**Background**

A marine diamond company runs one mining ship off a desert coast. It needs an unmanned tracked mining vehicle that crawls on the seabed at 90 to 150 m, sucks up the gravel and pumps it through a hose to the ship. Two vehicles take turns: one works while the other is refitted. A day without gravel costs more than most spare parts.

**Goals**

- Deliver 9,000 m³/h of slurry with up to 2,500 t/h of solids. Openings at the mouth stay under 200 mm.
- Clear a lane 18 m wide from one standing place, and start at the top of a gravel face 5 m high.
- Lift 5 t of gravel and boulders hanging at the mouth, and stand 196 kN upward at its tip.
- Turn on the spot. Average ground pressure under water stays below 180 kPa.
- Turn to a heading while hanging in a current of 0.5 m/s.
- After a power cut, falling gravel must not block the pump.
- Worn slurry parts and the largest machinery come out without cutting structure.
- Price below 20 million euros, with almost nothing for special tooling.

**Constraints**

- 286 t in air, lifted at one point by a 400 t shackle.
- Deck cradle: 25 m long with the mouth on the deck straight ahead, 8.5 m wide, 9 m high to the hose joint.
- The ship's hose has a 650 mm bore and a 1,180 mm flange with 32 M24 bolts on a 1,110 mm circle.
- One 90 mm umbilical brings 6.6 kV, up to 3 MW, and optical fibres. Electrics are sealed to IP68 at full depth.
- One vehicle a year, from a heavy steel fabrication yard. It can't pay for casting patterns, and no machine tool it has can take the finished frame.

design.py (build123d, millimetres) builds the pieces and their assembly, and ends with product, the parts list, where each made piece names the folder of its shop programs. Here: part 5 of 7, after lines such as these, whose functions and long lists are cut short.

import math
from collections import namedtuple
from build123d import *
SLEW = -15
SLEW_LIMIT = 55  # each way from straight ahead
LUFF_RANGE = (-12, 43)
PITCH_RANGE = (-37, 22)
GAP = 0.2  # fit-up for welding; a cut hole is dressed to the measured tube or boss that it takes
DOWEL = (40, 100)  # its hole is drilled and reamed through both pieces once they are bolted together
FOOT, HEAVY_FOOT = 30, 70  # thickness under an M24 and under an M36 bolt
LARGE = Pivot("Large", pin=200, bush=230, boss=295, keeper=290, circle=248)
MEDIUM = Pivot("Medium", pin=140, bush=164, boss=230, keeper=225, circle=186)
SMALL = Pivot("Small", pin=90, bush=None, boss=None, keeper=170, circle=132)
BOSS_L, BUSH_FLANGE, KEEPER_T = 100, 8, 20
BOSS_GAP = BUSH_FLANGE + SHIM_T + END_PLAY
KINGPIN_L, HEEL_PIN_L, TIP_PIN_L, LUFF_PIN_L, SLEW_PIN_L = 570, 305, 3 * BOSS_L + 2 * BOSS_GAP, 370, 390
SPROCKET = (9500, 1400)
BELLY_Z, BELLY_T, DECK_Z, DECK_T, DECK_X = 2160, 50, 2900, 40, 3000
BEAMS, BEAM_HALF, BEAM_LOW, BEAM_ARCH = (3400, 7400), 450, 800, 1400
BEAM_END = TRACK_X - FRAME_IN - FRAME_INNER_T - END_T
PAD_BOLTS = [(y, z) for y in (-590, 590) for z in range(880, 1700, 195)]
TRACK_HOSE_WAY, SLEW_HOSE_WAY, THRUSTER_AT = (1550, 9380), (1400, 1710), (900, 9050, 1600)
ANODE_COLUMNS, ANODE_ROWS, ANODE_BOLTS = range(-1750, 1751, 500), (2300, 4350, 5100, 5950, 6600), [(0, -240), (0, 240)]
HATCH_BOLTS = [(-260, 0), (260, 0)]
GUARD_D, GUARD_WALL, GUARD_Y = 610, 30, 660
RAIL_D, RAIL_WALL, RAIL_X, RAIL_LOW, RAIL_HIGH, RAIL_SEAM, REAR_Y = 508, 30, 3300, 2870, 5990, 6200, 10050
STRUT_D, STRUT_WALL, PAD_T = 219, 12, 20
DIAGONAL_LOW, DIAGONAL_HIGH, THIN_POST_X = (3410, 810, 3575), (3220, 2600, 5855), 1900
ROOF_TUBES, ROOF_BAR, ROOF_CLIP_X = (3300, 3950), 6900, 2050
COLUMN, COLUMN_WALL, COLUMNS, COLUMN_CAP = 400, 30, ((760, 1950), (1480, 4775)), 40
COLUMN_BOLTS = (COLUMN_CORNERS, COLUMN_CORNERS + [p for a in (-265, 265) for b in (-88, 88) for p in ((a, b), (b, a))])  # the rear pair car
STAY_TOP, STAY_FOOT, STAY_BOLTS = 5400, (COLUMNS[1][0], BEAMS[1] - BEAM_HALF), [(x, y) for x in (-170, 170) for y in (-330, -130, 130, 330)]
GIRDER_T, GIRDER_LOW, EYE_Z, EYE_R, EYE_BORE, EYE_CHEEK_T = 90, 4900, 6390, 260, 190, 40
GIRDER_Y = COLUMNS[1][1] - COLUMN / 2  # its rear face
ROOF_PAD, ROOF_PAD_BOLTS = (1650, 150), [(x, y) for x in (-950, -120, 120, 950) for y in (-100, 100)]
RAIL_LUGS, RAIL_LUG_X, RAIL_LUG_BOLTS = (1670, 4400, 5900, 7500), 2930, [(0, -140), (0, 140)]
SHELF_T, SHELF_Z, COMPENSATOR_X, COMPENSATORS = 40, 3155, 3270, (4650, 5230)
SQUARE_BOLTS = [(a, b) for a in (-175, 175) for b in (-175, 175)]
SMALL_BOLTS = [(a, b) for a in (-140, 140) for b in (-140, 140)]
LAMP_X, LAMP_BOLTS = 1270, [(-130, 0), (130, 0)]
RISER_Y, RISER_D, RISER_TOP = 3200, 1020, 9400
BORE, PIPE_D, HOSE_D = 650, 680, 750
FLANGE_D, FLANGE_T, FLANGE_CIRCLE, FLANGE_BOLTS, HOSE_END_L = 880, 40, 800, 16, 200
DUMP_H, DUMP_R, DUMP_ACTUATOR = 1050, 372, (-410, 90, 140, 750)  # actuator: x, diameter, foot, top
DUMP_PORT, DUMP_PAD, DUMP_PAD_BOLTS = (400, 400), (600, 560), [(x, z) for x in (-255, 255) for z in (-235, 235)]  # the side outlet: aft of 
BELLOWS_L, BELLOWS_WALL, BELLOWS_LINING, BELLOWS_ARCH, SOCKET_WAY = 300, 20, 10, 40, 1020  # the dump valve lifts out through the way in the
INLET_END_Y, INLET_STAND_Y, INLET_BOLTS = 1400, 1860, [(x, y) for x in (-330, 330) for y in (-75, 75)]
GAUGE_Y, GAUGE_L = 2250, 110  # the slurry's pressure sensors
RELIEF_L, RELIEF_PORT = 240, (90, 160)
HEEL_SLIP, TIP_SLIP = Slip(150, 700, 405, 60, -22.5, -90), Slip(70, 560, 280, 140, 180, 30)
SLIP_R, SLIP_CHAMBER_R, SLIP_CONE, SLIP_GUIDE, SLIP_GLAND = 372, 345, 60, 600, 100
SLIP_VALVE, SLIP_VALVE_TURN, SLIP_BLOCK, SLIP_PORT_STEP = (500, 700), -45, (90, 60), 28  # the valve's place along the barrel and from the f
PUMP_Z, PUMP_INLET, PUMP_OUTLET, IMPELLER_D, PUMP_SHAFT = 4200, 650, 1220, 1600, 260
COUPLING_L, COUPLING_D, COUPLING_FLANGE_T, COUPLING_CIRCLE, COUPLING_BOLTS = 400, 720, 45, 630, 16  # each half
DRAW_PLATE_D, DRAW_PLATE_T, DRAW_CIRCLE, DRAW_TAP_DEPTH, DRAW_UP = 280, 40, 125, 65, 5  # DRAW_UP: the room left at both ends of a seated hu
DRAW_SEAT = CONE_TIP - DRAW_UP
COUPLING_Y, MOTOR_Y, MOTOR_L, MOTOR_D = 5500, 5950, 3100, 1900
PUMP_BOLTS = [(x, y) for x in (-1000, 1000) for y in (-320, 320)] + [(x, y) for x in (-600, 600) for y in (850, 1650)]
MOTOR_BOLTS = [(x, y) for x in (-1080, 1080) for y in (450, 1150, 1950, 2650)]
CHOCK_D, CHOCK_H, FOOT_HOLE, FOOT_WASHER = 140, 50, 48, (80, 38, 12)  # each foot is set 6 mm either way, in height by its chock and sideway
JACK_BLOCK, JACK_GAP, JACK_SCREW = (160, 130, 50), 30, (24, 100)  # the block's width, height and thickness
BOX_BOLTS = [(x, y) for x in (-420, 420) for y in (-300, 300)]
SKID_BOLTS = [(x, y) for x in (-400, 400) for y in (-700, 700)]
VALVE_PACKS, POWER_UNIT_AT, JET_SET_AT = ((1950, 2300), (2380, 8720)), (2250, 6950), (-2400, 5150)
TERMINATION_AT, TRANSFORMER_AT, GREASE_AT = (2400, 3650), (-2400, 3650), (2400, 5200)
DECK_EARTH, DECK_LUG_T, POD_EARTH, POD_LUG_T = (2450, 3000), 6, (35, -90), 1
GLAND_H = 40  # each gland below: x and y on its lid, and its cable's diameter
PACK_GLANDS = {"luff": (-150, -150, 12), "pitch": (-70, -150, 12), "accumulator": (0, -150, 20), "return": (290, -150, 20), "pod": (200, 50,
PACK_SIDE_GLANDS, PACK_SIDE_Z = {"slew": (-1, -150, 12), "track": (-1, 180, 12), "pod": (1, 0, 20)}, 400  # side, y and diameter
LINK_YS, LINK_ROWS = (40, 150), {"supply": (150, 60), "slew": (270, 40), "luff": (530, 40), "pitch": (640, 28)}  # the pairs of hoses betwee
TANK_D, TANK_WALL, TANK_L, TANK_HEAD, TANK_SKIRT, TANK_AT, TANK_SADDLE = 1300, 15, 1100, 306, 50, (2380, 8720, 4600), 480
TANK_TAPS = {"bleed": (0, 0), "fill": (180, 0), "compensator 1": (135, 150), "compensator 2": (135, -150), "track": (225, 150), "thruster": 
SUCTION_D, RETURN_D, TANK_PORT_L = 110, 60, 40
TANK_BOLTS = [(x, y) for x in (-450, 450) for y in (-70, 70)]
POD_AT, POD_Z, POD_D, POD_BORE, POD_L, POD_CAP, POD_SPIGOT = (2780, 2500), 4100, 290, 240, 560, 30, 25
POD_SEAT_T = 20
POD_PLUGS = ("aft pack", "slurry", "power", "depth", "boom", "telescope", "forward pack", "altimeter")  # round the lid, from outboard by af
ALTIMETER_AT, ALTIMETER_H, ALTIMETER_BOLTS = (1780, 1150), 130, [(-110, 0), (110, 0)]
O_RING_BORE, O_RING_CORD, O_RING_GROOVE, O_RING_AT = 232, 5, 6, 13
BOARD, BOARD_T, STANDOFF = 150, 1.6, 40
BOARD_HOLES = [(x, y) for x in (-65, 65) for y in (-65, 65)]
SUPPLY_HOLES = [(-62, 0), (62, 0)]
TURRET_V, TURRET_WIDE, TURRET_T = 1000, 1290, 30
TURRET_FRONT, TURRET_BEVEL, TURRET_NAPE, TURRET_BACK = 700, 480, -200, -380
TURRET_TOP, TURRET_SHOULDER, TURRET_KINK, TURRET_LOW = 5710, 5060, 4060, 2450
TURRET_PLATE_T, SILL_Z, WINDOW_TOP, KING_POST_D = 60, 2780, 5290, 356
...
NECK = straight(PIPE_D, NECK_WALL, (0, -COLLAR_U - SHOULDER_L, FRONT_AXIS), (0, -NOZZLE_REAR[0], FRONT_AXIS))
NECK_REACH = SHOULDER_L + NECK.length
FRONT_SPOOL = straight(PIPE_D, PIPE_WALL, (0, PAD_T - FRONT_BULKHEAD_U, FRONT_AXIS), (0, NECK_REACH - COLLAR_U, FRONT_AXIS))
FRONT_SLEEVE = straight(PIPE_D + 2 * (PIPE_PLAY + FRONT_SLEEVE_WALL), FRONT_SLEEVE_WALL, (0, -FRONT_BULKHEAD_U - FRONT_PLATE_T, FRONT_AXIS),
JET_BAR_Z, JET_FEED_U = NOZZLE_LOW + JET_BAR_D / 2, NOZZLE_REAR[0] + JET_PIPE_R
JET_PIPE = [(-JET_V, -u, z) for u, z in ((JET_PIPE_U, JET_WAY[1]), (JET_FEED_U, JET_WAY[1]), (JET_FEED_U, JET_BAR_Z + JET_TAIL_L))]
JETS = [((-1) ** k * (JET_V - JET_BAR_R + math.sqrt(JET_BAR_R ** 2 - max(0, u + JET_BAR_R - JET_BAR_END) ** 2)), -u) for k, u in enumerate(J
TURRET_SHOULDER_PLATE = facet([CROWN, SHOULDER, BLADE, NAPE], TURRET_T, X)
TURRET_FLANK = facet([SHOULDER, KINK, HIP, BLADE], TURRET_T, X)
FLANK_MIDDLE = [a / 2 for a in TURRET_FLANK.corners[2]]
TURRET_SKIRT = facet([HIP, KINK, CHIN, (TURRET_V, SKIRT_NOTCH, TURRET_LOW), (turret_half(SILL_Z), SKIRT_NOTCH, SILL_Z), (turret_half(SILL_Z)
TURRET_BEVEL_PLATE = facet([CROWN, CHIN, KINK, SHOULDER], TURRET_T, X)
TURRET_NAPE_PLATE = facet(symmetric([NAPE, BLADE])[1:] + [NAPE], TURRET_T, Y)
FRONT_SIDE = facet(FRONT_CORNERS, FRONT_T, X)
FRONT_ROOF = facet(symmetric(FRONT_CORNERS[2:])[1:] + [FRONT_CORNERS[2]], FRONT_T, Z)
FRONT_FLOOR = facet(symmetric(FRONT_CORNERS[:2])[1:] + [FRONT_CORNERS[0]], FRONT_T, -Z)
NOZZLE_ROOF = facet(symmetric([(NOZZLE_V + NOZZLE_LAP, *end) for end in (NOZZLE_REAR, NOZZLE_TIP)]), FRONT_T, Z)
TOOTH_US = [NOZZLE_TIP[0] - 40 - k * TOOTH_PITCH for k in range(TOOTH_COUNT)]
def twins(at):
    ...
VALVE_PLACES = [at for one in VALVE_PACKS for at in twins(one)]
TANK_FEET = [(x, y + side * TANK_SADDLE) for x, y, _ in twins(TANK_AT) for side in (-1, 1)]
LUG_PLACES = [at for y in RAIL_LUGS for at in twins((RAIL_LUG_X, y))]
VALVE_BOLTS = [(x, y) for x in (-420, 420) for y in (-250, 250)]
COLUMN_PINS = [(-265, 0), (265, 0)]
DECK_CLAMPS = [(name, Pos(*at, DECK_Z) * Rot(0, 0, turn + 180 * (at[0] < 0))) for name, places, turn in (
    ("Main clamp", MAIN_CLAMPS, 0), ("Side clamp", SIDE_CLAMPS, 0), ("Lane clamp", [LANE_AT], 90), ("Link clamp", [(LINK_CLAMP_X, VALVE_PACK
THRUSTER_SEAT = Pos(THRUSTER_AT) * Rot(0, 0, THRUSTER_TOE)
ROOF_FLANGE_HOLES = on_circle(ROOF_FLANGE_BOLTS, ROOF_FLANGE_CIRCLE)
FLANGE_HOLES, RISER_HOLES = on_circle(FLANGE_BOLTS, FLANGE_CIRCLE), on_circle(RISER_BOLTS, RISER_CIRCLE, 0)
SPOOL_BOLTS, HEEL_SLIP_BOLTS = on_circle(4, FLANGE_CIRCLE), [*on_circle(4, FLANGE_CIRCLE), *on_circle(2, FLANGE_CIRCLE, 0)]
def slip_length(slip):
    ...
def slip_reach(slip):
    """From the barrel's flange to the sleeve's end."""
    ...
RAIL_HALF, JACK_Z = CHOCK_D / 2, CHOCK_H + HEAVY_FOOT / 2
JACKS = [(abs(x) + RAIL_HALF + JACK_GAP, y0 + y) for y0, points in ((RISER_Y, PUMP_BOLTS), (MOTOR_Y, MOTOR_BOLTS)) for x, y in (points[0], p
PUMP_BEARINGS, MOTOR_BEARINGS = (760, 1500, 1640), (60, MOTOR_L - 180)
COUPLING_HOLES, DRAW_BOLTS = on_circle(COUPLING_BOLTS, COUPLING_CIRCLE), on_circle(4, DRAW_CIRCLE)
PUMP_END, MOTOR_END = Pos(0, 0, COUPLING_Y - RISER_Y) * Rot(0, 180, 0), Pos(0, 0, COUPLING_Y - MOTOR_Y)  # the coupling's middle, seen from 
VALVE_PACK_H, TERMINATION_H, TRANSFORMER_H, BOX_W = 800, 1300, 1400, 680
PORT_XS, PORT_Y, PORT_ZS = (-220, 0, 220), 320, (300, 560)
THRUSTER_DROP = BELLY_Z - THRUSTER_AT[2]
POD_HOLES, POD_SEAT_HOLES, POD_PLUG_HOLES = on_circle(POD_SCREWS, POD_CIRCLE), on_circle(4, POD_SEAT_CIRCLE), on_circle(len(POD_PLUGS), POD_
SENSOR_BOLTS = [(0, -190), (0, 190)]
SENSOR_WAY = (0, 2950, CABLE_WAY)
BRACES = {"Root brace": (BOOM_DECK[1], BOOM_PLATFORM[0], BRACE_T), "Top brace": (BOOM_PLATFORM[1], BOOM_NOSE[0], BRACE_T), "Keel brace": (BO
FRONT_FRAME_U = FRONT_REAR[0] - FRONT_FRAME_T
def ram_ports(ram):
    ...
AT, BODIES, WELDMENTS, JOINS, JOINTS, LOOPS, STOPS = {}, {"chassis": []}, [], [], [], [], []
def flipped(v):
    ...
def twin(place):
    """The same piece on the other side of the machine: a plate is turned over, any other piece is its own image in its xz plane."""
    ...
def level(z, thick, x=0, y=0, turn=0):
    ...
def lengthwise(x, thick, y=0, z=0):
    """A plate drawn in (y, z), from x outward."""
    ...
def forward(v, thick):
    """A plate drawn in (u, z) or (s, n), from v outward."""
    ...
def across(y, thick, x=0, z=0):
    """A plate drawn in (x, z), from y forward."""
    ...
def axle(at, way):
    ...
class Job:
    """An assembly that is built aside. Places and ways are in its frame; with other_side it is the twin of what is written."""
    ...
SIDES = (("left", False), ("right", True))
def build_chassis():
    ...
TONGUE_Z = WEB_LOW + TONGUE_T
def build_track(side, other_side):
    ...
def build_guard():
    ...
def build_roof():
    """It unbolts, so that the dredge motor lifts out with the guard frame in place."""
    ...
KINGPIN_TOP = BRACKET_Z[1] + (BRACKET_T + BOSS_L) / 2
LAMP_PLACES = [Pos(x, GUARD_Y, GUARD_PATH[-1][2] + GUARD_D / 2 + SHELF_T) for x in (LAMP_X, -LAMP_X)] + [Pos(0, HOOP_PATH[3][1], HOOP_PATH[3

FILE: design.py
ARMS = [  # each cleat, the root of its arm, and how it is turned on it
    *[("Motor cleat", Pos(x, GIRDER_Y, GIRDER_LOW) * Rot(0, 0, 90), 0) for x in MOTOR_ARMS],
    *[(name, Pos(side * (COLUMNS[1][0] + COLUMN / 2), COLUMNS[1][1], GIRDER_LOW) * Rot(0, 0, turn), turn) for name, side, turn in (("Left cleat", 1, 0), ("Right cleat", -1, 180))]]


def tank_tap(name, out=0):
    """The frame of one of the left tank's taps, out from the tank's axis."""
    turn, y = TANK_TAPS[name]
    return Pos(TANK_AT) * Pos(0, y, 0) * Rot(0, turn, 90) * Pos(0, 0, out)


def build_tank(side, other_side):
    job = Job(f"{side} tank", other_side=other_side)
    x, y, z = TANK_AT
    job.weld("Tank shell", Location(Plane((x, y - TANK_L / 2, z), x_dir=Z, z_dir=Y)))
    for name in TANK_TAPS:
        job.weld("Tank boss", tank_tap(name), Plane(tank_tap(name)).z_dir, 100)
    for way in (-1, 1):
        job.weld("Tank head", axle((x, y + way * TANK_L / 2, z), Y * way), Y * way)
        job.weld("Return port" if way > 0 else "Suction port", axle((x, y + way * (TANK_L / 2 + TANK_HEAD), z), Y * way), Y * way, 100)
        job.weld("Tank saddle", across(y + way * TANK_SADDLE + PAD_T / 2, PAD_T, x), -Z)
        job.weld("Tank foot", level(DECK_Z, FOOT, x, y + way * TANK_SADDLE), -Z)
    for name, way in (("bleed", Z), ("fill", -Z)):
        job.put("Tank cock", tank_tap(name, TANK_D / 2 + TANK_PORT_L), way, 100)
    return job


POD_FLOOR_Z = POD_Z + POD_CAP
POD_BOARD_Z = POD_SPIGOT + STANDOFF


def build_pod(side, other_side):
    job = Job(f"{side} pod", frame=Pos(-POD_AT[0] if other_side else POD_AT[0], POD_AT[1], POD_FLOOR_Z))
    inside, top = Rot(0, 0, 45), Pos(0, 0, POD_L) * Rot(180, 0, 0)
    job.put("Pod floor", Location())
    job.put("Pod O-ring", Pos(0, 0, O_RING_AT), Z, 40)
    job.put("Power supply", inside * Pos(0, 0, POD_SPIGOT), Z, 100)
    job.fasten((4, 10), inside, SUPPLY_HOLES, POD_SPIGOT + 3)
    job.put("Pod earth lug", inside * Pos(*POD_EARTH, POD_SPIGOT) * Rot(0, 0, 90), Z, 100)
    job.fasten((4, 10), inside, [POD_EARTH], POD_SPIGOT + POD_LUG_T, lift=40)
    for piece, z in (("Valve board", POD_BOARD_Z), ("Controller", POD_BOARD_Z + BOARD_T + STANDOFF)):
        job.step([job.copy("Standoff", inside * Pos(x, y, z - STANDOFF)) for x, y in BOARD_HOLES], Z, 20)
        job.put(piece, inside * Pos(0, 0, z), Z, 100)
    job.fasten((4, 10), inside, BOARD_HOLES, z + 3)
    job.put("Pod tube", Location(), Z, 300)
    job.fasten((8, 45), Rot(180, 0, 0), POD_HOLES, POD_CAP)
    lid = Job(f"{side} pod lid", frame=job.frame * top)
    lid.put("Pod lid", Location())
    lid.put("Pod O-ring", Pos(0, 0, O_RING_AT), Z, 40)
    hand = -1 if other_side else 1
    lid.step([lid.copy("Depth sensor" if name == "depth" else "Pod connector", Pos(hand * x, -y, -POD_CAP) * Rot(180, 0, 0)) for name, (x, y) in zip(POD_PLUGS, POD_PLUG_HOLES)], -Z, 80)
    job.take(lid, Z, 100)
    job.fasten((8, 45), Pos(0, 0, POD_L), POD_HOLES, POD_CAP)
    stand = Job(f"{side} pod stand", frame=job.frame * Pos(0, 0, -POD_FLOOR_Z))
    stand.weld("Post foot", level(DECK_Z, FOOT))
    stand.weld("Pod stand", POD_STAND.place)
    stand.weld("Pod seat", level(POD_Z - POD_SEAT_T, POD_SEAT_T))
    job.take(stand, -Z, 200)
    job.fasten((16, 45), Rot(180, 0, 0), POD_SEAT_HOLES, POD_CAP + POD_SEAT_T, singly=True)
    return job


BOOM_BOSS_V = BOOM_V + (BOOM_T + BOSS_L) / 2  # the outer face of the boom's bosses
FORK_V = BOOM_BOSS_V + BOSS_GAP + BOSS_L  # and that of the bosses outside them
INNER_FORK_V = FORK_V - TIP_PIN_L  # the inner face of the bosses inside them
SLEW_PIN_Z = SLEW_Z + SLEW_RAM.width / 2 + 5 + BOSS_L
SILL_BOSS_Z = SILL_Z + (BOSS_L - TURRET_PLATE_T) / 2


def luff_fork(job, piece, u, z, way):
    for side in (-1, 1):
        v = LUFF_V + side * LUFF_LUG
        job.weld_pair(piece, forward(v - LUG_T / 2, LUG_T), way, 600)
        job.weld_pair("Large boss", axle((v - BOSS_L / 2, -u, z), -X), -X, BOSS_L + 10)

def build_turret():
    job = Job("turret shell", "slew", TURRET)
    job.weld("Turret sill", level(SILL_Z - TURRET_PLATE_T, TURRET_PLATE_T))
    job.weld("Large boss", axle((0, 0, SILL_BOSS_Z), Z))
    job.weld_pair("Medium boss", axle((CRANK_R, 0, SLEW_PIN_Z), Z))
    for u in FOOT_WEBS:
        job.weld("Foot web", across(-u, TURRET_PLATE_T), -Z)
    job.weld("Turret foot", level(TURRET_LOW - TURRET_PLATE_T, TURRET_PLATE_T), -Z)
    job.weld("Large boss", axle((0, 0, TONGUE_Z + BUSH_FLANGE + BOSS_L), Z), -Z)
    job.weld_pair("Medium boss", axle((CRANK_R, 0, SLEW_Z - SLEW_RAM.width / 2 - 5), Z), -Z)
    luff_fork(job, "Luff base lug", *LUFF_BASE, Z)
    job.weld_pair("Turret cheek", forward(CHEEK_V, CHEEK_T))
    job.weld("Turret lintel", level(WINDOW_TOP, DECK_T))
    job.weld("Turret roof", level(TURRET_CEILING, TURRET_PLATE_T))
    job.weld("King post", KING_POST.place)
    for u in LINTEL_WEBS:  # each slides in from the open front, and is welded all round before the next
        job.weld("Lintel web", across(-u, TURRET_PLATE_T), -Y)
    job.weld_pair("Heel lug", forward(INNER_FORK_V + BOSS_L - LUG_T, LUG_T), -Y)
    job.weld("Turret face", across(-TURRET_FRONT, TURRET_T), -Y)
    job.weld_pair("Large boss", axle((FORK_V, -HEEL[0], HEEL[1]), X), X)
    for piece in ("Turret back", "Turret yoke"):
        job.weld_pair(piece, across(TURRET_T - TURRET_BACK, TURRET_T), Y)
    job.weld("Turret nape", TURRET_NAPE_PLATE.place, Y)
    for piece, one in (("Turret bevel", TURRET_BEVEL_PLATE), ("Turret skirt", TURRET_SKIRT), ("Turret flank", TURRET_FLANK), ("Turret shoulder", TURRET_SHOULDER_PLATE)):
        job.weld_pair(piece, one.place, Plane(one.place.place).z_dir)
    job.weld_pair("Flank boss", TURRET_FLANK.place.place * Pos(*FLANK_MIDDLE, TURRET_T), X, 100)
    for u in PAD_EYE_US:
        job.weld_pair("Pad eye", lengthwise(PAD_EYE_V, FOOT, -u, TURRET_TOP + TURRET_T))
    job.bush("Large", job.weld("Large bush boss", axle((0, 0, POST_TOP), Z)), axle((0, 0, POST_TOP), Z))
    for y in LINTEL_ANODES:
        job.bolt_down("Anode", axle((0, y, WINDOW_TOP), -Z) * Rot(0, 0, 90), ANODE_BOLTS, 400, path=[-Z * 400, Y * 2000])
    job.bond(axle((*LINTEL_BOND, WINDOW_TOP), -Z), [-Z * 400, Y * 2000])
    job.bond(Pos(*SILL_BOND, SILL_Z) * Rot(0, 0, -90))
    job.bolt_down("Turret clamp", Pos(0, TURRET_CLAMP_Y, SILL_Z), CLAMPS["Turret clamp"].bolts, 400)
    job.bolt_down("Grease block", Pos(0, -GREASE_BLOCK_U, SILL_Z), GREASE_BLOCK_BOLTS, 1000)
    return job


def fit_slip(job, kind, slip, face, way, seals=()):
    """A telescopic pipe. Its own cylinders put the sleeve where the joints' angles call for it, so the hose neither pushes nor pulls it."""
    body, ends = f"{kind.lower()} sleeve", [-slip.out, slip.stroke - slip.out]
    mouth = face * Pos(0, 0, slip_length(slip) - SLIP_GLAND / 2)
    names = job.unit([(f"{kind} barrel", face), (f"{kind} sleeve", face * Pos(0, 0, slip.out), body), (f"{kind} packing", mouth), *[(seal, face) for seal in seals]], way, 4000)
    JOINTS.append({"name": body, "type": "slide", "on": "luff", "moves": body, "at": list(job.point(mouth.position)), "axis": list(job.way(Plane(face).z_dir)), "range": ends})
    STOPS.extend({"joint": body, "at": end, "between": names[:2]} for end in ends)
    return job.view(body)


def fit_suction_line(job):
    """None of it is welded to the boom: the heel's telescope comes from aft, and the rest as one string through the nose."""
    heel, flange = axle((0, -LUFF_FRAME, BOOM_PIPE_N), Y), axle((0, -BOOM_PIPE[1], BOOM_PIPE_N), -Y)
    beside = lambda v: X * (math.copysign(SLIP_R + 80, v) - v)
    fit_slip(job, "Heel", HEEL_SLIP, heel, Y, ["Socket seal"]).bolt_down("Hose end", heel * Pos(0, 0, slip_reach(HEEL_SLIP)), FLANGE_HOLES, 300)
    for at in HEEL_SLIP_BOLTS:
        job.fasten((24, 60), heel, [at], FOOT, path=[Y * 700, beside(at[0]), -Z * 2000])
    spool = Job("boom spool", "luff", BOOM)
    spool.weld("Boom pipe", BOOM_SPOOL.place)
    spool.weld("Tapped flange", flange * Pos(0, 0, -FLANGE_T), -Y, 300)
    spool.put("Relief valve", flange, -Y, 300)
    fit_slip(spool, "Tip", TIP_SLIP, flange * Pos(0, 0, RELIEF_L), -Y)
    spool.fasten((24, 300), flange, FLANGE_HOLES, RELIEF_L + FOOT, singly=True)
    job.take(spool, [-Y * BOOM_SPOOL.length, Z * (NOSE_WAY[1] - BOOM_PIPE_N), -Y * 4000])
    for at in SPOOL_BOLTS:
        job.fasten((24, 60), axle((0, -BOOM_FRAME, BOOM_PIPE_N), Y), [at], path=[Y * 330, beside(at[0]), Z * 1500])


def build_boom():
    job = Job("boom", "luff", BOOM)
    job.weld("Luff frame", across(-LUFF_FRAME, LUG_T))
    luff_fork(job, "Luff eye lug", *LUFF_EYE, -Z)
    for n in THRUST_PLATES:
        job.weld("Luff thrust plate", level(n, THRUST_PLATE_T), -Y)
    job.weld_pair("Boom root side", forward(BOOM_V, BOOM_T), X)
    job.weld_pair("Boom nose side", forward(BOOM_V, BOOM_T), X)
    job.weld("Boom frame", across(-BOOM_FRAME, FOOT))
    job.weld("Nose frame", across(-NOSE_FRAME, LUG_T))
    for s in PITCH_FRAMES:
        job.weld("Pitch frame", across(-s, PITCH_FRAME_T))
    job.weld("Nose floor", level(NOSE_FLOOR_N, NOSE_FLOOR_T), -Z)
    for at in twins((BOOM_HOSE_WAY[0], -LUFF_FRAME, BOOM_HOSE_WAY[1])):
        job.line("Medium grommet", "Luff frame-1", axle(at, Y))
    for wall, s, way in (("Pitch frame-1", PITCH_FRAMES[0], Y), ("Pitch frame-2", PITCH_FRAMES[1] + PITCH_FRAME_T, -Y)):
        for at in twins((BOOM_HOSE_WAY[0], -s, JET_HOSE_N)):
            job.line("Small grommet", wall, axle(at, way))
    for piece in ("Boom deck", "Boom platform", "Boom nose deck"):
        job.weld(piece, level(BOOM_TOP - BOOM_DECK_T, BOOM_DECK_T))
    job.weld_pair("Platform rib", Flat(Pos(0, -BOOM_PLATFORM[1] + 600, BOOM_TOP) * forward(90, PAD_T).place, PAD_T))
    for piece, (start, end, thick) in BRACES.items():
        n, way = (KEEL_BRACE_N, -Z) if piece == "Keel brace" else (BOOM_TOP - thick, Z)
        job.weld(piece, level(n, thick, 0, -(start + end) / 2), way)
    for side in (-1, 1):
        job.weld_pair("Pitch base lug", forward(PITCH_V + side * PITCH_LUG - LUG_T / 2, LUG_T))
    seats = [(size, axle((BOOM_BOSS_V, -s, n), X)) for size, (s, n) in (("Large", (0, 0)), ("Medium", TIP))]
    bosses = [job.weld_pair(f"{size} bush boss", face, X) for size, face in seats]
    for (size, face), pair in zip(seats, bosses):
        for boss, at in zip(pair, (face, twin(face))):
            job.bush(size, boss, at, open_tail=True)
    job.bond(axle((*BOOM_BOND, BOOM_TOP - BOOM_DECK_T), -Z) * Rot(0, 0, 180))
    fit_suction_line(job)
    for at, n, way in ((KEEL_ANODE, THRUST_PLATES[1], -Z), (NOSE_ANODE, NOSE_FLOOR_N + NOSE_FLOOR_T, Z)):
        for x, y in twins(at):
            job.bolt_down("Anode", axle((x, y, n), way), ANODE_BOLTS, 400)
    job.bond(Pos(*NOSE_BOND, NOSE_FLOOR_N + NOSE_FLOOR_T) * Rot(0, 0, 180))
    for _, other_side in SIDES:
        half = job.view("luff", other_side=other_side)
        half.put("Accumulator", axle((ACCUMULATOR_V, -ACCUMULATOR_AT[0], ACCUMULATOR_AT[1]), -Y), [Y * 600, -Z * 1500])
        half.fasten((36, 110), axle((ACCUMULATOR_V, -LUFF_FRAME, ACCUMULATOR_AT[1]), -Y), [(0, 0)], LUG_T, path=[-Y * 330, Z * 480, -X * 420, Z * 600])
        half.pin("Stub pin", SMALL, axle((BOOM_V + BOOM_T, -ACCUMULATOR_AT[0], ACCUMULATOR_AT[1]), X))
    job.line("Small grommet", "Boom platform-1", Pos(SENSOR_WAY[0], -SENSOR_WAY[1], BOOM_TOP))
    for piece, (v, s) in (("Sonar", SONAR_AT), ("Beacon", BEACON_AT)):
        job.bolt_down(piece, Pos(v, -s, BOOM_TOP), SENSOR_BOLTS, 500)
    return job


def build_front():
    job = Job("front section", "pitch", TURRET)
    job.weld("Front frame", across(-FRONT_FRAME_U, FRONT_FRAME_T))
    job.weld("Front floor", FRONT_FLOOR.place, -Z)
    job.weld("Front bulkhead", across(-FRONT_BULKHEAD_U, FRONT_PLATE_T))
    job.weld("Front sleeve", FRONT_SLEEVE.place, -Y)
    job.weld("Front plate", across(-FRONT_NOSE[0], FRONT_PLATE_T), -Y)
    job.weld("Neck pipe", Pos(0, NECK_REACH + SHOULDER_L, 0) * NECK.place, -Y)
    job.weld_pair("Front side", FRONT_SIDE.place, X)
    job.weld("Front roof", FRONT_ROOF.place)
    job.weld_pair("Front rim", Flat(FRONT_SIDE.place.place * Pos(0, 0, FRONT_T), PAD_T), X, 300)
    job.weld("Pipe shoulder", axle((0, -COLLAR_U, FRONT_AXIS), Y), -Y)
    for v, side in ((INNER_FORK_V, -1), (FORK_V, 1)):
        job.weld_pair("Tip lug", forward(v - (side * BOSS_L + LUG_T) / 2, LUG_T), Y)
        job.weld_pair("Medium boss", axle((v, -TIP_U, TIP_Z), X * side), X * side, BOSS_L + 10)
    for side in (-1, 1):
        job.weld_pair("Pitch rod lug", forward(PITCH_V + side * PITCH_LUG - LUG_T / 2, LUG_T))
    for v in FIN_VS:
        job.weld("Roof fin", forward(v - PAD_T / 2, PAD_T))
    liner, face = Job("front liner", "pitch", TURRET), axle((0, -FRONT_BULKHEAD_U, FRONT_AXIS), Y)
    liner.weld("Front pipe", FRONT_SPOOL.place)
    liner.weld("Liner flange", face, Y, 100)
    job.take(liner, Y, 2500)
    job.put("Hose cuff", face * Pos(0, 0, PAD_T), Y, 2000)
    job.fasten((24, 80), face, CUFF_BOLTS, PAD_T + FOOT)
    job.bond(axle((FRONT_BOND[0], -FRONT_FRAME_U, FRONT_BOND[1]), Y))
    job.put("Neck liner", axle((0, -COLLAR_U, FRONT_AXIS), Y), -Y, 600)
    return job


def build_nozzle():
    job = Job("nozzle", "pitch", TURRET)
    job.weld("Nozzle back", across(NOZZLE_BACK_T - NOZZLE_REAR[0], NOZZLE_BACK_T))
    job.weld("Neck pipe", NECK.place, Y)
    job.weld("Neck ring", axle((0, NOZZLE_BACK_T + FOOT - NOZZLE_REAR[0], FRONT_AXIS), Y), Y, 300)  # it stands clear of the neck's fillet
    job.weld("Pipe shoulder", axle((0, -COLLAR_U, FRONT_AXIS), -Y), Y)
    for k in range(SHOULDER_KEYS):
        seat = Pos(0, -COLLAR_U, FRONT_AXIS) * Rot(0, 90 + k * 360 / SHOULDER_KEYS, 0) * Pos(0, 0, SHOULDER_D / 2 - SHOULDER_KEY_T)
        job.weld("Shoulder key", seat, Y, 100)
    job.weld("Jet bar", Location(), -Y)
    job.weld("Jet outlet", Pos(-JET_V, -JET_FEED_U, JET_BAR_Z) * Rot(0, 0, 90), Z, 1000)
    job.weld("Jet pipe", Location(), -Y, 2000)
    job.weld("Jet hose tail", axle(JET_PIPE[0], Y), Y, 400)
    job.weld_pair("Nozzle side", forward(NOZZLE_V, FRONT_T), X)
    job.weld("Nozzle roof", NOZZLE_ROOF.place)
    job.weld("Nozzle front", across(-NOZZLE_TIP[0], FRONT_T), -Y)
    for v in GRILLE_VS:
        job.weld("Grille runner", forward(v - PAD_T / 2, PAD_T), -Z)
    for u in TOOTH_US:
        job.weld("Grille bar", across(FOOT / 2 - u, FOOT), -Z)
    job.step([job.copy("Jet insert", axle((*at, NOZZLE_LOW), -Z)) for at in JETS], -Z, 400)
    job.put("Neck liner", axle((0, -COLLAR_U, FRONT_AXIS), -Y), Y, 600)
    return job


RAMS = {}


def fit_ram(job, side, kind, ram, on, to, base_at, eye_at, axis, way, travel, swing):
    """A cylinder between two pins, given in the job's frame: its barrel swings on the first, and its rod closes the loop at the second."""
    line = Vector(eye_at) - Vector(base_at)
    up = line.cross(axis).normalized()
    barrel_body, rod_body = f"{side} {kind.lower()} barrel", f"{side} {kind.lower()} rod"
    halves = [(f"{kind} barrel", Location(Plane(base_at, x_dir=line, z_dir=up)), barrel_body), (f"{kind} rod", Location(Plane(eye_at, x_dir=-line, z_dir=up)), rod_body)]
    names = job.unit([*halves, *[(f"{kind} eye bearing", place * Rot(90, 0, 0), body) for _, place, body in halves]], way, travel)[:2]
    ends = [ram.closed - line.length, ram.closed + ram.stroke - line.length]
    job.hinge(barrel_body, on, base_at, axis, swing)
    JOINTS.append({"name": rod_body, "type": "slide", "on": barrel_body, "moves": rod_body, "at": list(job.point(eye_at)), "axis": list(job.way(line.normalized())), "range": ends})
    STOPS.extend({"joint": rod_body, "at": end, "between": names} for end in ends)
    LOOPS.append({"between": [rod_body, to], "at": list(job.point(eye_at)), "axis": list(job.way(axis))})
    RAMS.setdefault(kind, names)


def pin_luff_rams(job, body, frame, at, way_out):
    """Both pins go in from between the cylinders, before their keepers take up the room."""
    face, halves = axle((LUFF_V - LUFF_LUG - BOSS_L / 2, -at[0], at[1]), -X), [job.view(body, frame, other_side) for _, other_side in SIDES]
    for half in halves:
        half.put("Luff pin", face, [-X * (LUFF_PIN_L + 10), *way_out])
    for half in halves:
        half.keep(LARGE, face, [-X * 150, *way_out])


def on_turret(place, v, s, n):
    """A point of the boom or the turret, in the turret's frame."""
    return (TURRET.inverse() * place * Pos(v, -s, n)).position


PUMP = Location(Plane((0, RISER_Y, PUMP_Z), x_dir=-X, z_dir=Y))
MOTOR = PUMP * Pos(0, 0, MOTOR_Y - RISER_Y)


def set_chocks(job, y, points):
    job.step([job.copy("Chock", Pos(*at, DECK_Z)) for at in shifted(points, 0, y)], Z, 100)


def hold_down(job, y, points):
    top = CHOCK_H + HEAVY_FOOT
    job.step([job.copy("Foot washer", Pos(*at, DECK_Z + top)) for at in shifted(points, 0, y)], Z, 50)
    job.fasten((36, 170), Pos(0, y, DECK_Z), points, top + FOOT_WASHER[2])


def fit_coupling_half(job, piece, face):
    """It slides onto its cone, and the draw plate's bolts pull it home."""
    turning, seat = job.view("pump"), face * Pos(0, 0, DRAW_SEAT) * Rot(0, 180, 0)
    turning.put(piece, face, Plane(seat).z_dir, COUPLING_L)
    turning.put("Draw plate", seat, Plane(seat).z_dir, 100)
    turning.fasten((30, 100), seat, DRAW_BOLTS, DRAW_PLATE_T)


def fit_pump_lines(job):
    """Inlet pipe, dump valve, dump duct and discharge pipe go on the lined-up pump before the guard frame comes down over them."""
    up = lambda z: Pos(0, RISER_Y, z)
    inlet, mouth, gauge = Job("inlet spool"), axle((0, INLET_END_Y, PUMP_Z), -Y), Pos(0, GAUGE_Y, PUMP_Z) * Rot(0, 0, 90)
    inlet.weld("Inlet pipe", INLET_PIPE.place)
    inlet.weld("Plain flange", INLET_PIPE.place, Y, 100)
    inlet.weld("Tapped flange", mouth * Pos(0, 0, -FLANGE_T), -Y, 100)
    inlet.weld("Gauge boss", gauge, Z, 100)
    inlet.weld("Inlet saddle", across(INLET_STAND_Y + FOOT / 2, FOOT), -Z)
    inlet.weld("Inlet foot", level(DECK_Z, FOOT, 0, INLET_STAND_Y), -Z)
    inlet.put("Slurry sensor", gauge * Pos(0, 0, PIPE_D / 2 + TANK_PORT_L), Z, 100)
    job.put("Gasket", axle((0, RISER_Y - PUMP_INLET, PUMP_Z), -Y), -Y, 100)
    job.take(inlet, -Y)
    job.fasten((24, 60), INLET_PIPE.place, FLANGE_HOLES, FOOT, singly=True)
    job.fasten((24, 60), Pos(0, INLET_STAND_Y, DECK_Z), INLET_BOLTS, FOOT, singly=True)
    job.bolt_down("Hose end", mouth, FLANGE_HOLES, 300)

    job.put("Gasket", up(PUMP_Z + PUMP_OUTLET), Z, 100)
    job.put("Dump valve", up(DUMP_Z), Z, 300)
    job.fasten((24, 60), up(DUMP_Z), FLANGE_HOLES, FOOT, singly=True)
    job.put("Slurry sensor", axle((0, RISER_Y - DUMP_R - TANK_PORT_L, DUCT_MOUTH[2]), -Y), -Y, 100)
    duct, pad = Job("dump duct"), axle(DUCT_MOUTH, Y)
    duct.weld("Duct head", DUCT_HEAD.place)
    duct.weld("Duct flange", pad, -Y, 100)
    duct.weld("Duct slope", DUCT_SLOPE.place, Plane(DUCT_SLOPE.place).z_dir)
    duct.weld("Duct leg", DUCT_LEG.place, -Z)
    job.take(duct, [Z * 200, Y * 100, Z * 4000])
    job.fasten((24, 60), pad, DUMP_PAD_BOLTS, FOOT, singly=True)

    spool = Job("discharge spool")
    spool.weld("Discharge pipe", DISCHARGE_PIPE.place)
    spool.weld("Plain flange", up(SPOOL_Z), -Z)
    spool.weld("Plain flange", up(SPOOL_TOP - FOOT))
    spool.put("Gasket", up(SPOOL_TOP), Z, 100)
    spool.unit([("Bellows foot", up(BELLOWS_Z)), ("Bellows", up(BELLOWS_Z)), ("Bellows head", up(BELLOWS_Z + BELLOWS_L - FLANGE_T))], Z, 100)
    spool.fasten((24, 60), up(SPOOL_TOP) * Rot(180, 0, 0), FLANGE_HOLES, FOOT, singly=True)
    job.put("Gasket", up(DUMP_Z + DUMP_H), Z, 100)
    job.take(spool, Z, 300)
    job.fasten((24, 60), up(SPOOL_Z), FLANGE_HOLES, FOOT, singly=True)

def build_crawler():
    job = Job("crawler")
    job.steps = build_chassis().steps
    for side, other_side in SIDES:
        half = job.view("chassis", other_side=other_side)
        half.take(build_track(side, other_side), X, 2500)
        for y in BEAMS:
            half.fasten((36, 110), Location(Plane((BEAM_END, y, 0), x_dir=-Y, z_dir=-X)), PAD_BOLTS, lift=400)
        crank = flipped((TURRET * Pos(-CRANK_R, 0, SLEW_Z)).position) if other_side else (TURRET * Pos(CRANK_R, 0, SLEW_Z)).position
        fit_ram(half, side, "Slew", SLEW_RAM, "chassis", "slew", (*SLEW_ANCHOR, SLEW_Z), crank, -Z, crank - Vector(*SLEW_ANCHOR, SLEW_Z), 3000, None)
        half.pin("Slew pin", MEDIUM, axle((*SLEW_ANCHOR, SLEW_PIN_Z), Z))
        half.bolt_down("Hatch cover", Pos(*SLEW_ANCHOR, DECK_Z), HATCH_BOLTS, 100)
        jet = Plane(THRUSTER_SEAT).y_dir
        thruster = Location(Plane(half.point(THRUSTER_AT), x_dir=Z.cross(half.way(jet)), z_dir=half.way(jet)))
        job.unit([("Thruster", thruster), ("Propeller", thruster, f"{side} thruster")], -Z)
        for at in SQUARE_BOLTS:  # in over the duct from the side
            half.fasten((24, 60), THRUSTER_SEAT * Pos(0, 0, THRUSTER_DROP) * Rot(180, 0, 0), [at], FOOT, path=[-Z * 70, Plane(THRUSTER_SEAT).x_dir * 2 * at[0], -Z * 2500])
        half.hinge(f"{side} thruster", "chassis", THRUSTER_AT, jet)
    for name, place in DECK_CLAMPS:
        job.bolt_down(name, place, CLAMPS[name].bolts)

    bearings = lambda unit, frame, zs: [part for z in zs for part in ((f"{unit} bearing inner", frame * Pos(0, 0, z), "pump"), (f"{unit} bearing outer", frame * Pos(0, 0, z)))]
    set_chocks(job, RISER_Y, PUMP_BOLTS)
    job.unit([*[(piece, PUMP) for piece in ("Pump casing", "Pump cover", "Pump front liner", "Pump back liner", "Pump cartridge", "Pump seal")], ("Impeller", PUMP, "pump"), ("Pump shaft", PUMP, "pump"), *bearings("Pump", PUMP, PUMP_BEARINGS)])
    hold_down(job, RISER_Y, PUMP_BOLTS)
    fit_coupling_half(job, "Shaft coupling", PUMP * PUMP_END)
    set_chocks(job, MOTOR_Y, MOTOR_BOLTS)
    motor = Job("dredge motor")
    motor.unit([("Motor housing", MOTOR), ("Motor stator", MOTOR), ("Motor rotor", MOTOR, "pump"), *bearings("Motor", MOTOR, MOTOR_BEARINGS)])
    fit_coupling_half(motor, "Motor coupling", MOTOR * MOTOR_END)
    job.take(motor, [Y * 50, Z * 2500])
    for _, other_side in SIDES:  # chocks and jack screws bring the shafts within 0.1 mm at the coupling
        for x, y in JACKS:
            job.view("chassis", other_side=other_side).fasten(JACK_SCREW, axle((x - JACK_GAP, y, DECK_Z + JACK_Z), X), [(0, 0)], JACK_SCREW[1])
    hold_down(job, MOTOR_Y, MOTOR_BOLTS)
    job.view("pump").fasten((24, 80), MOTOR * MOTOR_END, COUPLING_HOLES, COUPLING_FLANGE_T, singly=True)
    job.hinge("pump", "chassis", (0, RISER_Y, PUMP_Z), Y)
    fit_pump_lines(job)
    for piece, points, places in (("Valve pack", VALVE_BOLTS, VALVE_PLACES), ("Power unit", SKID_BOLTS, twins(POWER_UNIT_AT)), ("Jet pump set", SKID_BOLTS, [JET_SET_AT]),
                                  ("Termination box", BOX_BOLTS, [TERMINATION_AT]), ("Transformer", BOX_BOLTS, [TRANSFORMER_AT]), ("Grease unit", BOX_BOLTS, [GREASE_AT]),
                                  ("Altimeter", ALTIMETER_BOLTS, twins(ALTIMETER_AT))):
        for at in places:
            job.bolt_down(piece, Pos(*at, DECK_Z), points)
    job.bond(Pos(*DECK_EARTH, DECK_Z))
    job.bond(Pos(*DECK_BOND, DECK_Z) * Rot(0, 0, 180))
    for (side, other_side), at in zip(SIDES, twins(POD_AT)):
        job.take(build_tank(side, other_side))
        job.take(build_pod(side, other_side))
        job.fasten((24, 60), Pos(*at, DECK_Z), SMALL_BOLTS, FOOT, singly=True)
    for at in TANK_FEET:
        job.fasten((24, 60), Pos(*at, DECK_Z), TANK_BOLTS, FOOT, lift=40, singly=True)

    for at in twins(COLUMNS[0]):
        job.dowel("Front deck-1", Pos(*at, DECK_Z), COLUMN_PINS, DOWEL[1] - DECK_T)
    job.take(build_guard(), Z, 3500)
    for one, points, lift in zip((*COLUMNS, STAY_FOOT), (*COLUMN_BOLTS, STAY_BOLTS), (2300, 1500, 2700)):
        for at in twins(one):
            job.fasten((36, 110), Pos(*at, DECK_Z), points, HEAVY_FOOT, lift=lift, singly=True)
    for name, arm, turn in ARMS:
        job.bolt_down(name, arm * Pos(ARM_CLEAT, 0, SHELF_T) * Rot(0, 0, turn), CLAMPS[name].bolts, 100, lift=150, singly=True)
    job.take(build_roof(), Z, 1500)
    for y, z in ROOF_SEATS:
        job.fasten((24, 60), Pos(0, y, z), ROOF_PAD_BOLTS, FOOT, lift=1200, singly=True)
    for side in (-1, 1):
        face = axle((side * ROOF_JOINT, ROOF_BAR, RAIL_HIGH), -X * side)
        for way in (-1, 1):
            job.fasten((24, 60), face, [p for p in ROOF_FLANGE_HOLES if p[0] * way > 0], FOOT, path=[-X * side * 80, Y * way * 250, Z * 1200], singly=True)
    for points, places in ((RAIL_LUG_BOLTS, LUG_PLACES), (SMALL_BOLTS, twins((THIN_POST_X, GUARD_Y)))):
        for at in places:
            job.fasten((24, 60), Pos(*at, DECK_Z), points, FOOT, lift=1000, singly=True)
    for at in [at for y in COMPENSATORS for at in twins((COMPENSATOR_X, y, SHELF_Z + SHELF_T))]:
        job.put("Compensator", Pos(at), X * at[0])
        job.fasten((24, 60), Pos(at), SQUARE_BOLTS, FOOT, lift=1800, singly=True)
    for place in LAMP_PLACES:
        job.put("Lamp", place, Z, 500)
        job.fasten((24, 60), place, LAMP_BOLTS, FOOT, lift=400)
    job.put("Gasket", Pos(0, RISER_Y, BELLOWS_Z + BELLOWS_L), Z, 200)
    job.put("Riser flange", Pos(0, RISER_Y, RISER_Z - FOOT), Z, 200)
    job.step([job.copy("Countersunk screw", Pos(x, RISER_Y + y, RISER_Z)) for x, y in FLANGE_HOLES], Z, 100)

    turret = job.view("slew", TURRET)
    turret.take(build_turret(), -Y, 2500)
    turret.pin("Kingpin", LARGE, axle((0, 0, SILL_BOSS_Z), Z), [Z * 1000, -Y * 2000])
    job.pin("Kingpin", LARGE, axle((0, 0, KINGPIN_TOP), Z))
    job.hinge("slew", "chassis", (0, 0, TONGUE_Z), Z, (-SLEW_LIMIT - SLEW, SLEW_LIMIT - SLEW))
    for side, other_side in SIDES:
        half = job.view("slew", TURRET, other_side)
        half.pin("Slew pin", MEDIUM, axle((CRANK_R, 0, SLEW_PIN_Z), Z), [Z * 1100, -Y * 2000])
        fit_ram(half, side, "Luff", LUFF_RAM, "slew", "luff", (LUFF_V, -LUFF_BASE[0], LUFF_BASE[1]), on_turret(BOOM, LUFF_V, *LUFF_EYE), X, -Y, 1500, None)
    pin_luff_rams(job, "slew", TURRET, LUFF_BASE, [Z * 800, -Y * 1500])
    turret.take(build_boom(), -Y, 4000)
    turret.hinge("luff", "slew", (0, -HEEL[0], HEEL[1]), -X, LUFF_RANGE)
    for side, other_side in SIDES:
        job.view("slew", TURRET, other_side).pin("Heel pin", LARGE, axle((FORK_V, -HEEL[0], HEEL[1]), X))
    pin_luff_rams(job, "luff", BOOM, LUFF_EYE, [-Z * 800])
    turret.take(build_front(), -Y, 1500)
    turret.hinge("pitch", "luff", (0, -TIP_U, TIP_Z), -X, PITCH_RANGE)
    for side, other_side in SIDES:
        half = job.view("pitch", TURRET, other_side)
        half.pin("Tip pin", MEDIUM, axle((FORK_V, -TIP_U, TIP_Z), X))
        fit_ram(half, side, "Pitch", PITCH_RAM, "luff", "pitch", on_turret(BOOM, PITCH_V, *PITCH_BASE), (PITCH_V, -PITCH_EYE[0], PITCH_EYE[1]), X, Z - Y * 0.6, 1500, None)
        job.view("luff", BOOM, other_side).pin("Pitch base pin", SMALL, axle((BOOM_V + BOOM_T, -PITCH_BASE[0], PITCH_BASE[1]), X))
    front = job.view("pitch", TURRET)
    front.pin("Pitch rod pin", SMALL, axle((PITCH_V + PITCH_LUG + LUG_T / 2, -PITCH_EYE[0], PITCH_EYE[1]), X))
    front.take(build_nozzle(), -Y, 500)
    collar = Pos(0, -COLLAR_U, FRONT_AXIS)
    halves = [front.put("Collar bottom", collar * Rot(0, 180, 0), -Z, 600), front.put("Collar top", collar, Z, 600)]
    front.fasten((30, 220), collar, COLLAR_BOLTS, COLLAR_LUG[2])
    JOINS.extend([half, hub, "clamp"] for half in halves for hub in ("Pipe shoulder-1", "Pipe shoulder-2"))
    job.put("Riser gasket", Pos(0, RISER_Y, RISER_Z), Z, 100)
    job.unit([(piece, Pos(0, RISER_Y, RISER_END_Z)) for piece in ("Riser end", "Riser")])
    job.fasten((24, 100), Pos(0, RISER_Y, RISER_END_Z), RISER_HOLES, FOOT)
    return job.steps


def copies(piece, shape):
    PLACED.update({f"{piece}-{k}": place * shape for k, place in enumerate(AT[piece], 1)})
    return [PLACED[f"{piece}-{k}"] for k in range(1, len(AT[piece]) + 1)]


CORNERS = [{"Tongue", "Front belly"}, {"Heel lug", "Turret face"}, {"Foot web", "Turret skirt"},
           *[{f"Turret {a}", f"Turret {b}"} for a, b in (  # these barely meet
    ("back", "sill"), ("bevel", "foot"), ("bevel", "roof"), ("flank", "nape"), ("shoulder", "yoke"), ("shoulder", "face"), ("skirt", "face"))]]


def seams():
    """Each welded piece with the earlier ones of its weldment that it meets."""
    boxes = {name: PLACED[name].bounding_box(optimal=False) for weldment in WELDMENTS for name in weldment}
    near = lambda a, b: all(lo <= hi + 2 for p, q in ((a, b), (b, a)) for lo, hi in zip(boxes[p].min, boxes[q].max)) and {a.rpartition("-")[0], b.rpartition("-")[0]} not in CORNERS
    return [[a, b, "weld"] for weldment in WELDMENTS for k, a in enumerate(weldment) for b in weldment[:k] if near(a, b) and PLACED[a].distance_to(PLACED[b]) < 2 * GAP]


PLACED = {}
ORDER = build_crawler()


CABLES = []
OIL, SLURRY, POWER, SIGNAL = "#8c2f26 rubber", "#1f2b2d rubber", "#dfe6e2 rubber", "black rubber"
CROSS_Y, CABLE_Z = GIRDER_Y - GIRDER_T - CLEAT_H, GIRDER_LOW + SHELF_T + CLEAT_H


def lay(d, finish, *corners):
    """A hose or cable along corners (body, point), which it rounds to suit its diameter, as far as its legs allow."""
    points = [point for _, point in corners]
    ways, legs = zip(*[((b - a).normalized(), (b - a).length) for a, b in zip(points, points[1:])])
    turns = [0, *[math.tan(math.radians(a.get_angle(b)) / 2) for a, b in zip(ways, ways[1:])], 0]
    radii = [0.97 * leg / (a + b + 1e-9) for leg, a, b in zip(legs, turns, turns[1:])]
    stations = [(corners[0][0], points[0], ways[0])]
    for k in [k for k, turn in enumerate(turns) if turn > 0.001]:
        reach = turns[k] * min(radii[k - 1], radii[k], max(5 * d, 12 * min(d, 30)))
        after = corners[k + (k == len(legs) - 1)][0]  # the last leg goes with the end fitting
        stations += [(corners[k][0], points[k] - ways[k - 1] * reach, ways[k - 1]), (after, points[k] + ways[k] * reach, ways[k])]
    stations.append((corners[-1][0], points[-1], ways[-1]))
    sling(d, finish, *stations)


def sling(d, finish, *stations):
    """A hose or cable that bends freely between stations (body, point, way)."""
    CABLES.append({"d": d, "finish": finish, "through": [[body, [round(a, 1) for a in point], [round(a, 4) for a in way]] for body, point, way in stations]})


def on_deck(*points, hand=1):
    return [("chassis", Vector(hand * x, y, z)) for x, y, z in points]


def on_link(body, *points, hand=1):
    """Points (v, u, z) of the turret or the front section, or (v, s, n) of the boom."""
    return [(body, ((TURRET if body in ("slew", "pitch") else BOOM) * Pos(hand * v, -u, z)).position) for v, u, z in points]


def on_barrel(kind, ram, hand, *points):
    """Points from the rear edge of the barrel's valve block and from its skin."""
    k = hand < 0
    return [(f"{SIDES[k][0]} {kind.lower()} barrel", (AT[f"{kind} barrel"][k] * Pos(ram_ports(ram)[0] + x, hand * y, ram.tube / 2 + z)).position) for x, y, z in points]


def port(pack, way, column, row):
    return VALVE_PACKS[pack][0] + PORT_XS[column], VALVE_PACKS[pack][1] + way * PORT_Y, DECK_Z + PORT_ZS[row]


def gland(at, high, one):
    """The mouth of a gland in a box's lid."""
    return at[0] + one[0], at[1] + one[1], DECK_Z + high + GLAND_H


def side_gland(pack, name):
    side, y, _ = PACK_SIDE_GLANDS[name]
    return VALVE_PACKS[pack][0] + side * (BOX_W / 2 + GLAND_H), VALVE_PACKS[pack][1] + y, DECK_Z + PACK_SIDE_Z


def pack_gland(name):
    return gland(VALVE_PACKS[0], VALVE_PACK_H, PACK_GLANDS[name])


def plug(name, z=0):
    x, y = POD_PLUG_HOLES[POD_PLUGS.index(name)]
    return POD_AT[0] + x, POD_AT[1] + y, POD_FLOOR_Z + POD_L + POD_CAP + 95 + z


def from_pod(name, rise, x, y):
    """Up from a connector, and across to over (x, y)."""
    return plug(name), plug(name, rise), (x, y, plug(name, rise)[2])


def from_tank(name):
    """The mouth of a tank's tap, and the first corner of its hose."""
    return [tuple(tank_tap(name, TANK_D / 2 + TANK_PORT_L + out).position) for out in (0, 200)]


def past_slew(lane, x, hand):
    """From in front of a valve pack through the clamp on the deck to that on the turret; the bend between them takes the turret's swing."""
    y, z = LANE_AT[1], LANE_Z[lane]
    return [*on_deck((x - 200, y, z), (150, y, z), hand=hand), *on_link("slew", (LANE_V, -2 * TURRET_CLAMP_Y, z), (LANE_V, -60, z), hand=hand)]


def from_pack(lane, start, hand):
    """From a port in a forward pack's face, or a gland in its lid, to the turret."""
    x, y, z = start
    lead = [(x, y, z + 80), (x, 1900, z + 80)] if z > DECK_Z + VALVE_PACK_H else [(x, 1820, z)]
    return [*on_deck(start, *lead, hand=hand), *past_slew(lane, x, hand)]


def in_bundle(lane, s):
    return BOOM_HOSE_WAY[0] + BUNDLE[lane][0], s, BOOM_HOSE_WAY[1] + BUNDLE[lane][1]


def up_the_boom(lane, hand):
    """Over the luff lugs and under the suction hose's swing, then up the boom's side in a loop that pays out as the boom lifts."""
    v, n = BUNDLE[lane]
    return [*on_link("slew", (260 + v, 250 - v / 2, BUNDLE_Z + n), (BUNDLE_V + v, 620 - v / 3, BUNDLE_Z + n), hand=hand),
            *on_link("luff", (BUNDLE_V + v, 1000 - 1.2 * n, 0.4 * n - 480), (BUNDLE_V + v, 520 - 1.4 * n, BOOM_HOSE_WAY[1] + n), in_bundle(lane, 1400), hand=hand)]


def on_slip(kind, turn, *points):
    """Points (across, along the barrel) at the height of the ports of one of a telescope's blocks."""
    frame = AT[f"{kind} barrel"][0] * Rot(0, 0, {"Heel": HEEL_SLIP, "Tip": TIP_SLIP}[kind].turn + turn)
    return [("luff", (frame * Pos(SLIP_R + SLIP_BLOCK[1] / 2, y, z)).position) for y, z in points]


def on_pylon(ahead, z):
    """The last corner of a thruster's hose, and its port on the pylon's outer side."""
    return [tuple((THRUSTER_SEAT * Pos(x, -ahead, z - THRUSTER_AT[2])).position) for x in (220, 20)]


def lay_hydraulics(hand):
    deck = lambda *points: on_deck(*points, hand=hand)
    tank_x, tank_y, tank_z = TANK_AT
    crown, pump_x = TANK_L / 2 + TANK_HEAD + TANK_PORT_L, POWER_UNIT_AT[0]
    lay(SUCTION_D, SIGNAL, *deck((tank_x, tank_y - crown, tank_z), (tank_x, 7470, tank_z), (pump_x + 50, 7470, 3580)))  # suction
    lay(60, OIL, *deck((port(1, -1, 0, 1)[0], 7800, port(1, -1, 0, 1)[2]), port(1, -1, 0, 1)))  # pressure, aft
    lay(60, OIL, *deck((pump_x - 170, 7710, 3460), (1700, 7710, 3460), (1700, 7515, 3460), (1700, 5600, 3460), (1950, 4950, 3460), port(0, 1, 1, 1)))  # pressure, forward
    lay(60, SIGNAL, *deck(port(0, 1, 1, 0), (1950, 4950, 3200), (1700, 5600, 3200), (1700, 7950, 3200), (2160, 7950, 3200), port(1, -1, 0, 0)))  # return
    lay(RETURN_D, SIGNAL, *deck(port(1, 1, 2, 1), (2600, 9950, 3460), (tank_x, 9950, tank_z), (tank_x, tank_y + crown, tank_z)))  # return to the tank
    way_x, way_y = TRACK_HOSE_WAY
    for d, start, dx, dy, low, y in ((50, port(1, 1, 0, 0), 60, -50, 1900, 9420), (50, port(1, 1, 1, 0), 60, 30, 1900, 9500), (20, port(1, 1, 2, 0), 60, 90, 1900, 9560),
                                     (12, side_gland(1, "track"), 0, -120, 2110, 9600)):  # track motor, brake, speed pickup
        lead = (start[0], way_y + dy, start[2]) if d > 12 else (way_x + dx, *start[1:])
        lay(d, OIL if d > 12 else SIGNAL, *deck(start, lead, (way_x + dx, way_y + dy, start[2]), (way_x + dx, way_y + dy, low), (1950, y, low), (1950, y, SPROCKET[1] + 210)))
    for column, dy, low, ahead in ((0, -40, 1930, 330), (1, 40, 1990, 300)):  # thruster
        x, _, z = start = port(1, 1, column, 1)
        lay(40, OIL, *deck(start, (x, way_y + dy, z), (way_x - 60, way_y + dy, z), (way_x - 60, way_y + dy, low), *on_pylon(ahead, low)))
    for name, dy, low, ends in (("track", 0, 2010, [(2015, 9460, 2010), (2015, 9460, SPROCKET[1] + 210)]),  # case drains
                                ("thruster", -80, 1850, on_pylon(370, 1850))):
        lay(25, SIGNAL, *deck(*from_tank(name), (way_x, way_y + dy, 3850), (way_x, way_y + dy, low), *ends))
    way_x, way_y = SLEW_HOSE_WAY
    for d, start, dy, low, along in ((40, port(0, -1, 0, 0), 50, SLEW_Z, 150), (40, port(0, -1, 1, 0), -50, SLEW_Z - 130, 30), (12, side_gland(0, "slew"), 110, SLEW_Z + 190, 90)):  # slew cylinder
        lead = (start[0], way_y + dy, start[2]) if d > 12 else (way_x, *start[1:])
        lay(d, OIL if d > 12 else SIGNAL, *deck(start, lead, (way_x, way_y + dy, start[2]), (way_x, way_y + dy, low)), *on_barrel("Slew", SLEW_RAM, hand, (along, 0, 330), (along, 0, 50)))
    for lane, start, y, z in (("luff out", port(0, -1, 2, 0), -25, 28), ("luff in", port(0, -1, 0, 1), 25, 28), ("luff", pack_gland("luff"), 0, 44)):  # luff cylinder
        rise = LANE_Z[lane] - LANE_Z["luff out"]
        lay(LANES[lane], OIL if LANES[lane] > 12 else SIGNAL, *from_pack(lane, start, hand), *on_link("slew", (LANE_V + 15, 330 - rise / 2, 3485 + rise / 2), hand=hand), *on_barrel("Luff", LUFF_RAM, hand, (-270 - rise / 2, y, z + 30 + rise / 3), (0, y, z)))
    for lane, start, y, z in (("pitch out", port(0, -1, 1, 1), -22, 25), ("pitch in", port(0, -1, 2, 1), 22, 25), ("pitch", pack_gland("pitch"), 0, 44)):  # pitch cylinder
        lay(LANES[lane], SIGNAL, *from_pack(lane, start, hand), *up_the_boom(lane, hand),
            *on_link("luff", in_bundle(lane, 4700), (PITCH_V + y, *in_bundle(lane, 5800)[1:]), (PITCH_V + y, 6050, PITCH_BASE[1] + 85 + z), hand=hand), *on_barrel("Pitch", PITCH_RAM, hand, (-120, y, z), (0, y, z)))
    s, n = ACCUMULATOR_PORT
    lay(20, OIL, *from_pack("accumulator", pack_gland("accumulator"), hand), *up_the_boom("accumulator", hand), *on_link("luff", (ACCUMULATOR_V, s, n + 320), (ACCUMULATOR_V, s, n), hand=hand))
    low = SHELF_Z + SHELF_T + 70
    for k, (y, x) in enumerate(zip(COMPENSATORS, (2850, 2930)), 1):  # the compensators hold the tank above the sea's pressure, and take up what the rods displace
        lay(50, SIGNAL, *deck((COMPENSATOR_X - 130, y, low), (x, y, low), (x, 7950 - 300 * k, low), *from_tank(f"compensator {k}")[::-1]))


def lay_links():
    """Between the forward packs, and from the right aft pack to the dump valve."""
    x, y = VALVE_PACKS[0][0] - BOX_W / 2 - GLAND_H, VALVE_PACKS[0][1]
    for z, d in LINK_ROWS.values():
        for dy in LINK_YS:
            lay(d, OIL, *on_deck(*twins((x, y + dy, DECK_Z + z))))
    start, lane, (x, _, foot, _) = port(1, -1, 2, 0), CROSS_Z + DUMP_LANE, DUMP_ACTUATOR
    lay(16, OIL, *on_deck(start, (start[0], 7950, start[2]), (2790, 7850, 3180), (2790, 4250, 3180), (1700, 4250, 3080), (1700, CROSS_Y, 3400), (1550, CROSS_Y, lane), (900, CROSS_Y, lane),
                          (700, RISER_Y, DUMP_Z + 70), (-x, RISER_Y, DUMP_Z + 70), (-x, RISER_Y, DUMP_Z + foot), hand=-1))


def lay_bonds():
    """A strap with slack across each pivot joins every link to the anodes; the nozzle is bonded by its coupling's bare seats."""
    def lug(k, body):
        return [(body, (AT["Deck earth lug"][k] * Pos(0, y, 13)).position) for y in (72, 190)]

    lay(16, SIGNAL, *lug(1, "chassis"), *on_deck((DECK_BOND[0], 1400, DECK_Z + 13), (DECK_BOND[0], 950, 2450)), *on_link("slew", (DECK_BOND[0], -480, SILL_Z + 13)), *lug(3, "slew")[::-1])
    lay(16, SIGNAL, *lug(2, "slew"), *on_link("slew", (LINTEL_BOND[0], 600, 4850)), *lug(4, "luff")[::-1])
    lay(16, SIGNAL, *lug(5, "luff"), *on_link("luff", (NOSE_BOND[0] + 10, TIP[0] - 150, TIP[1] + 330)), *on_link("pitch", (420, FRONT_FRAME_U - 150, 560)), *lug(6, "pitch")[::-1])


def lay_grease():
    (x, y), lid, block_top = GREASE_AT, DECK_Z + 950, SILL_Z + GREASE_BLOCK_H
    for row, z in enumerate((3180, 3260)):  # the pump's drive
        start = port(1, -1, 2, row)
        lay(16, OIL, *on_deck(start, (start[0], 7950, start[2]), (2790, 7850, z), (2790, y + 100, z), (x + 330, y + 100, z)))
    lay(10, SIGNAL, *on_deck((x - 110, y, lid), (x - 110, y, 3990), (1850, 4300, 3990), (1850, 1700, 3990), (1850, 1650, 5640), (250, 1500, 5640), (250, 1400, 6600), (0, 0, 6600), (0, 0, KINGPIN_TOP)))
    lay(12, SIGNAL, *on_deck((x - 110, y - 100, lid), (x - 110, y - 100, 3940), (1850, 4200, 3940), (1400, 1900, 3940)), *past_slew("grease", 1300, 1),
        *on_link("slew", (0, GREASE_BLOCK_U + 20, 3300), (0, GREASE_BLOCK_U + 20, block_top)))
    lay(10, SIGNAL, *on_link("slew", (0, GREASE_BLOCK_U - 20, block_top), (0, GREASE_BLOCK_U - 20, 2980), (0, 0, 2980), (0, 0, SILL_BOSS_Z)))
    for hand in (1, -1):
        elbow = INNER_FORK_V - 45
        (v, _, _), (u, z, _), riser = FACE_GREASE_WAY, CHEEK_GREASE_WAY, TURRET_FRONT - 100
        lay(10, SIGNAL, *on_link("slew", (45, GREASE_BLOCK_U - 20, block_top), (45, GREASE_BLOCK_U - 20, z), (140, u, z), (v, u, z), (v, riser, z), (v, riser, HEEL[1]), (v, *HEEL), (FORK_V, *HEEL), hand=hand))
        lay(10, SIGNAL, *on_link("slew", (45, GREASE_BLOCK_U + 20, block_top), (45, GREASE_BLOCK_U + 20, 2960), (200, 100, 2990), (220, 100, BUNDLE_Z), hand=hand), *up_the_boom("grease", hand),
            *on_link("luff", in_bundle("grease", 5600), (BOOM_HOSE_WAY[0], 5950, JET_HOSE_N + 39), (BOOM_HOSE_WAY[0], 6550, JET_HOSE_N + 39), (540, 6800, 200), (540, 7450, TIP[1]), (elbow, 7600, TIP[1]), (elbow, *TIP), hand=hand),
            *on_link("pitch", (INNER_FORK_V, TIP_U, TIP_Z), hand=hand))
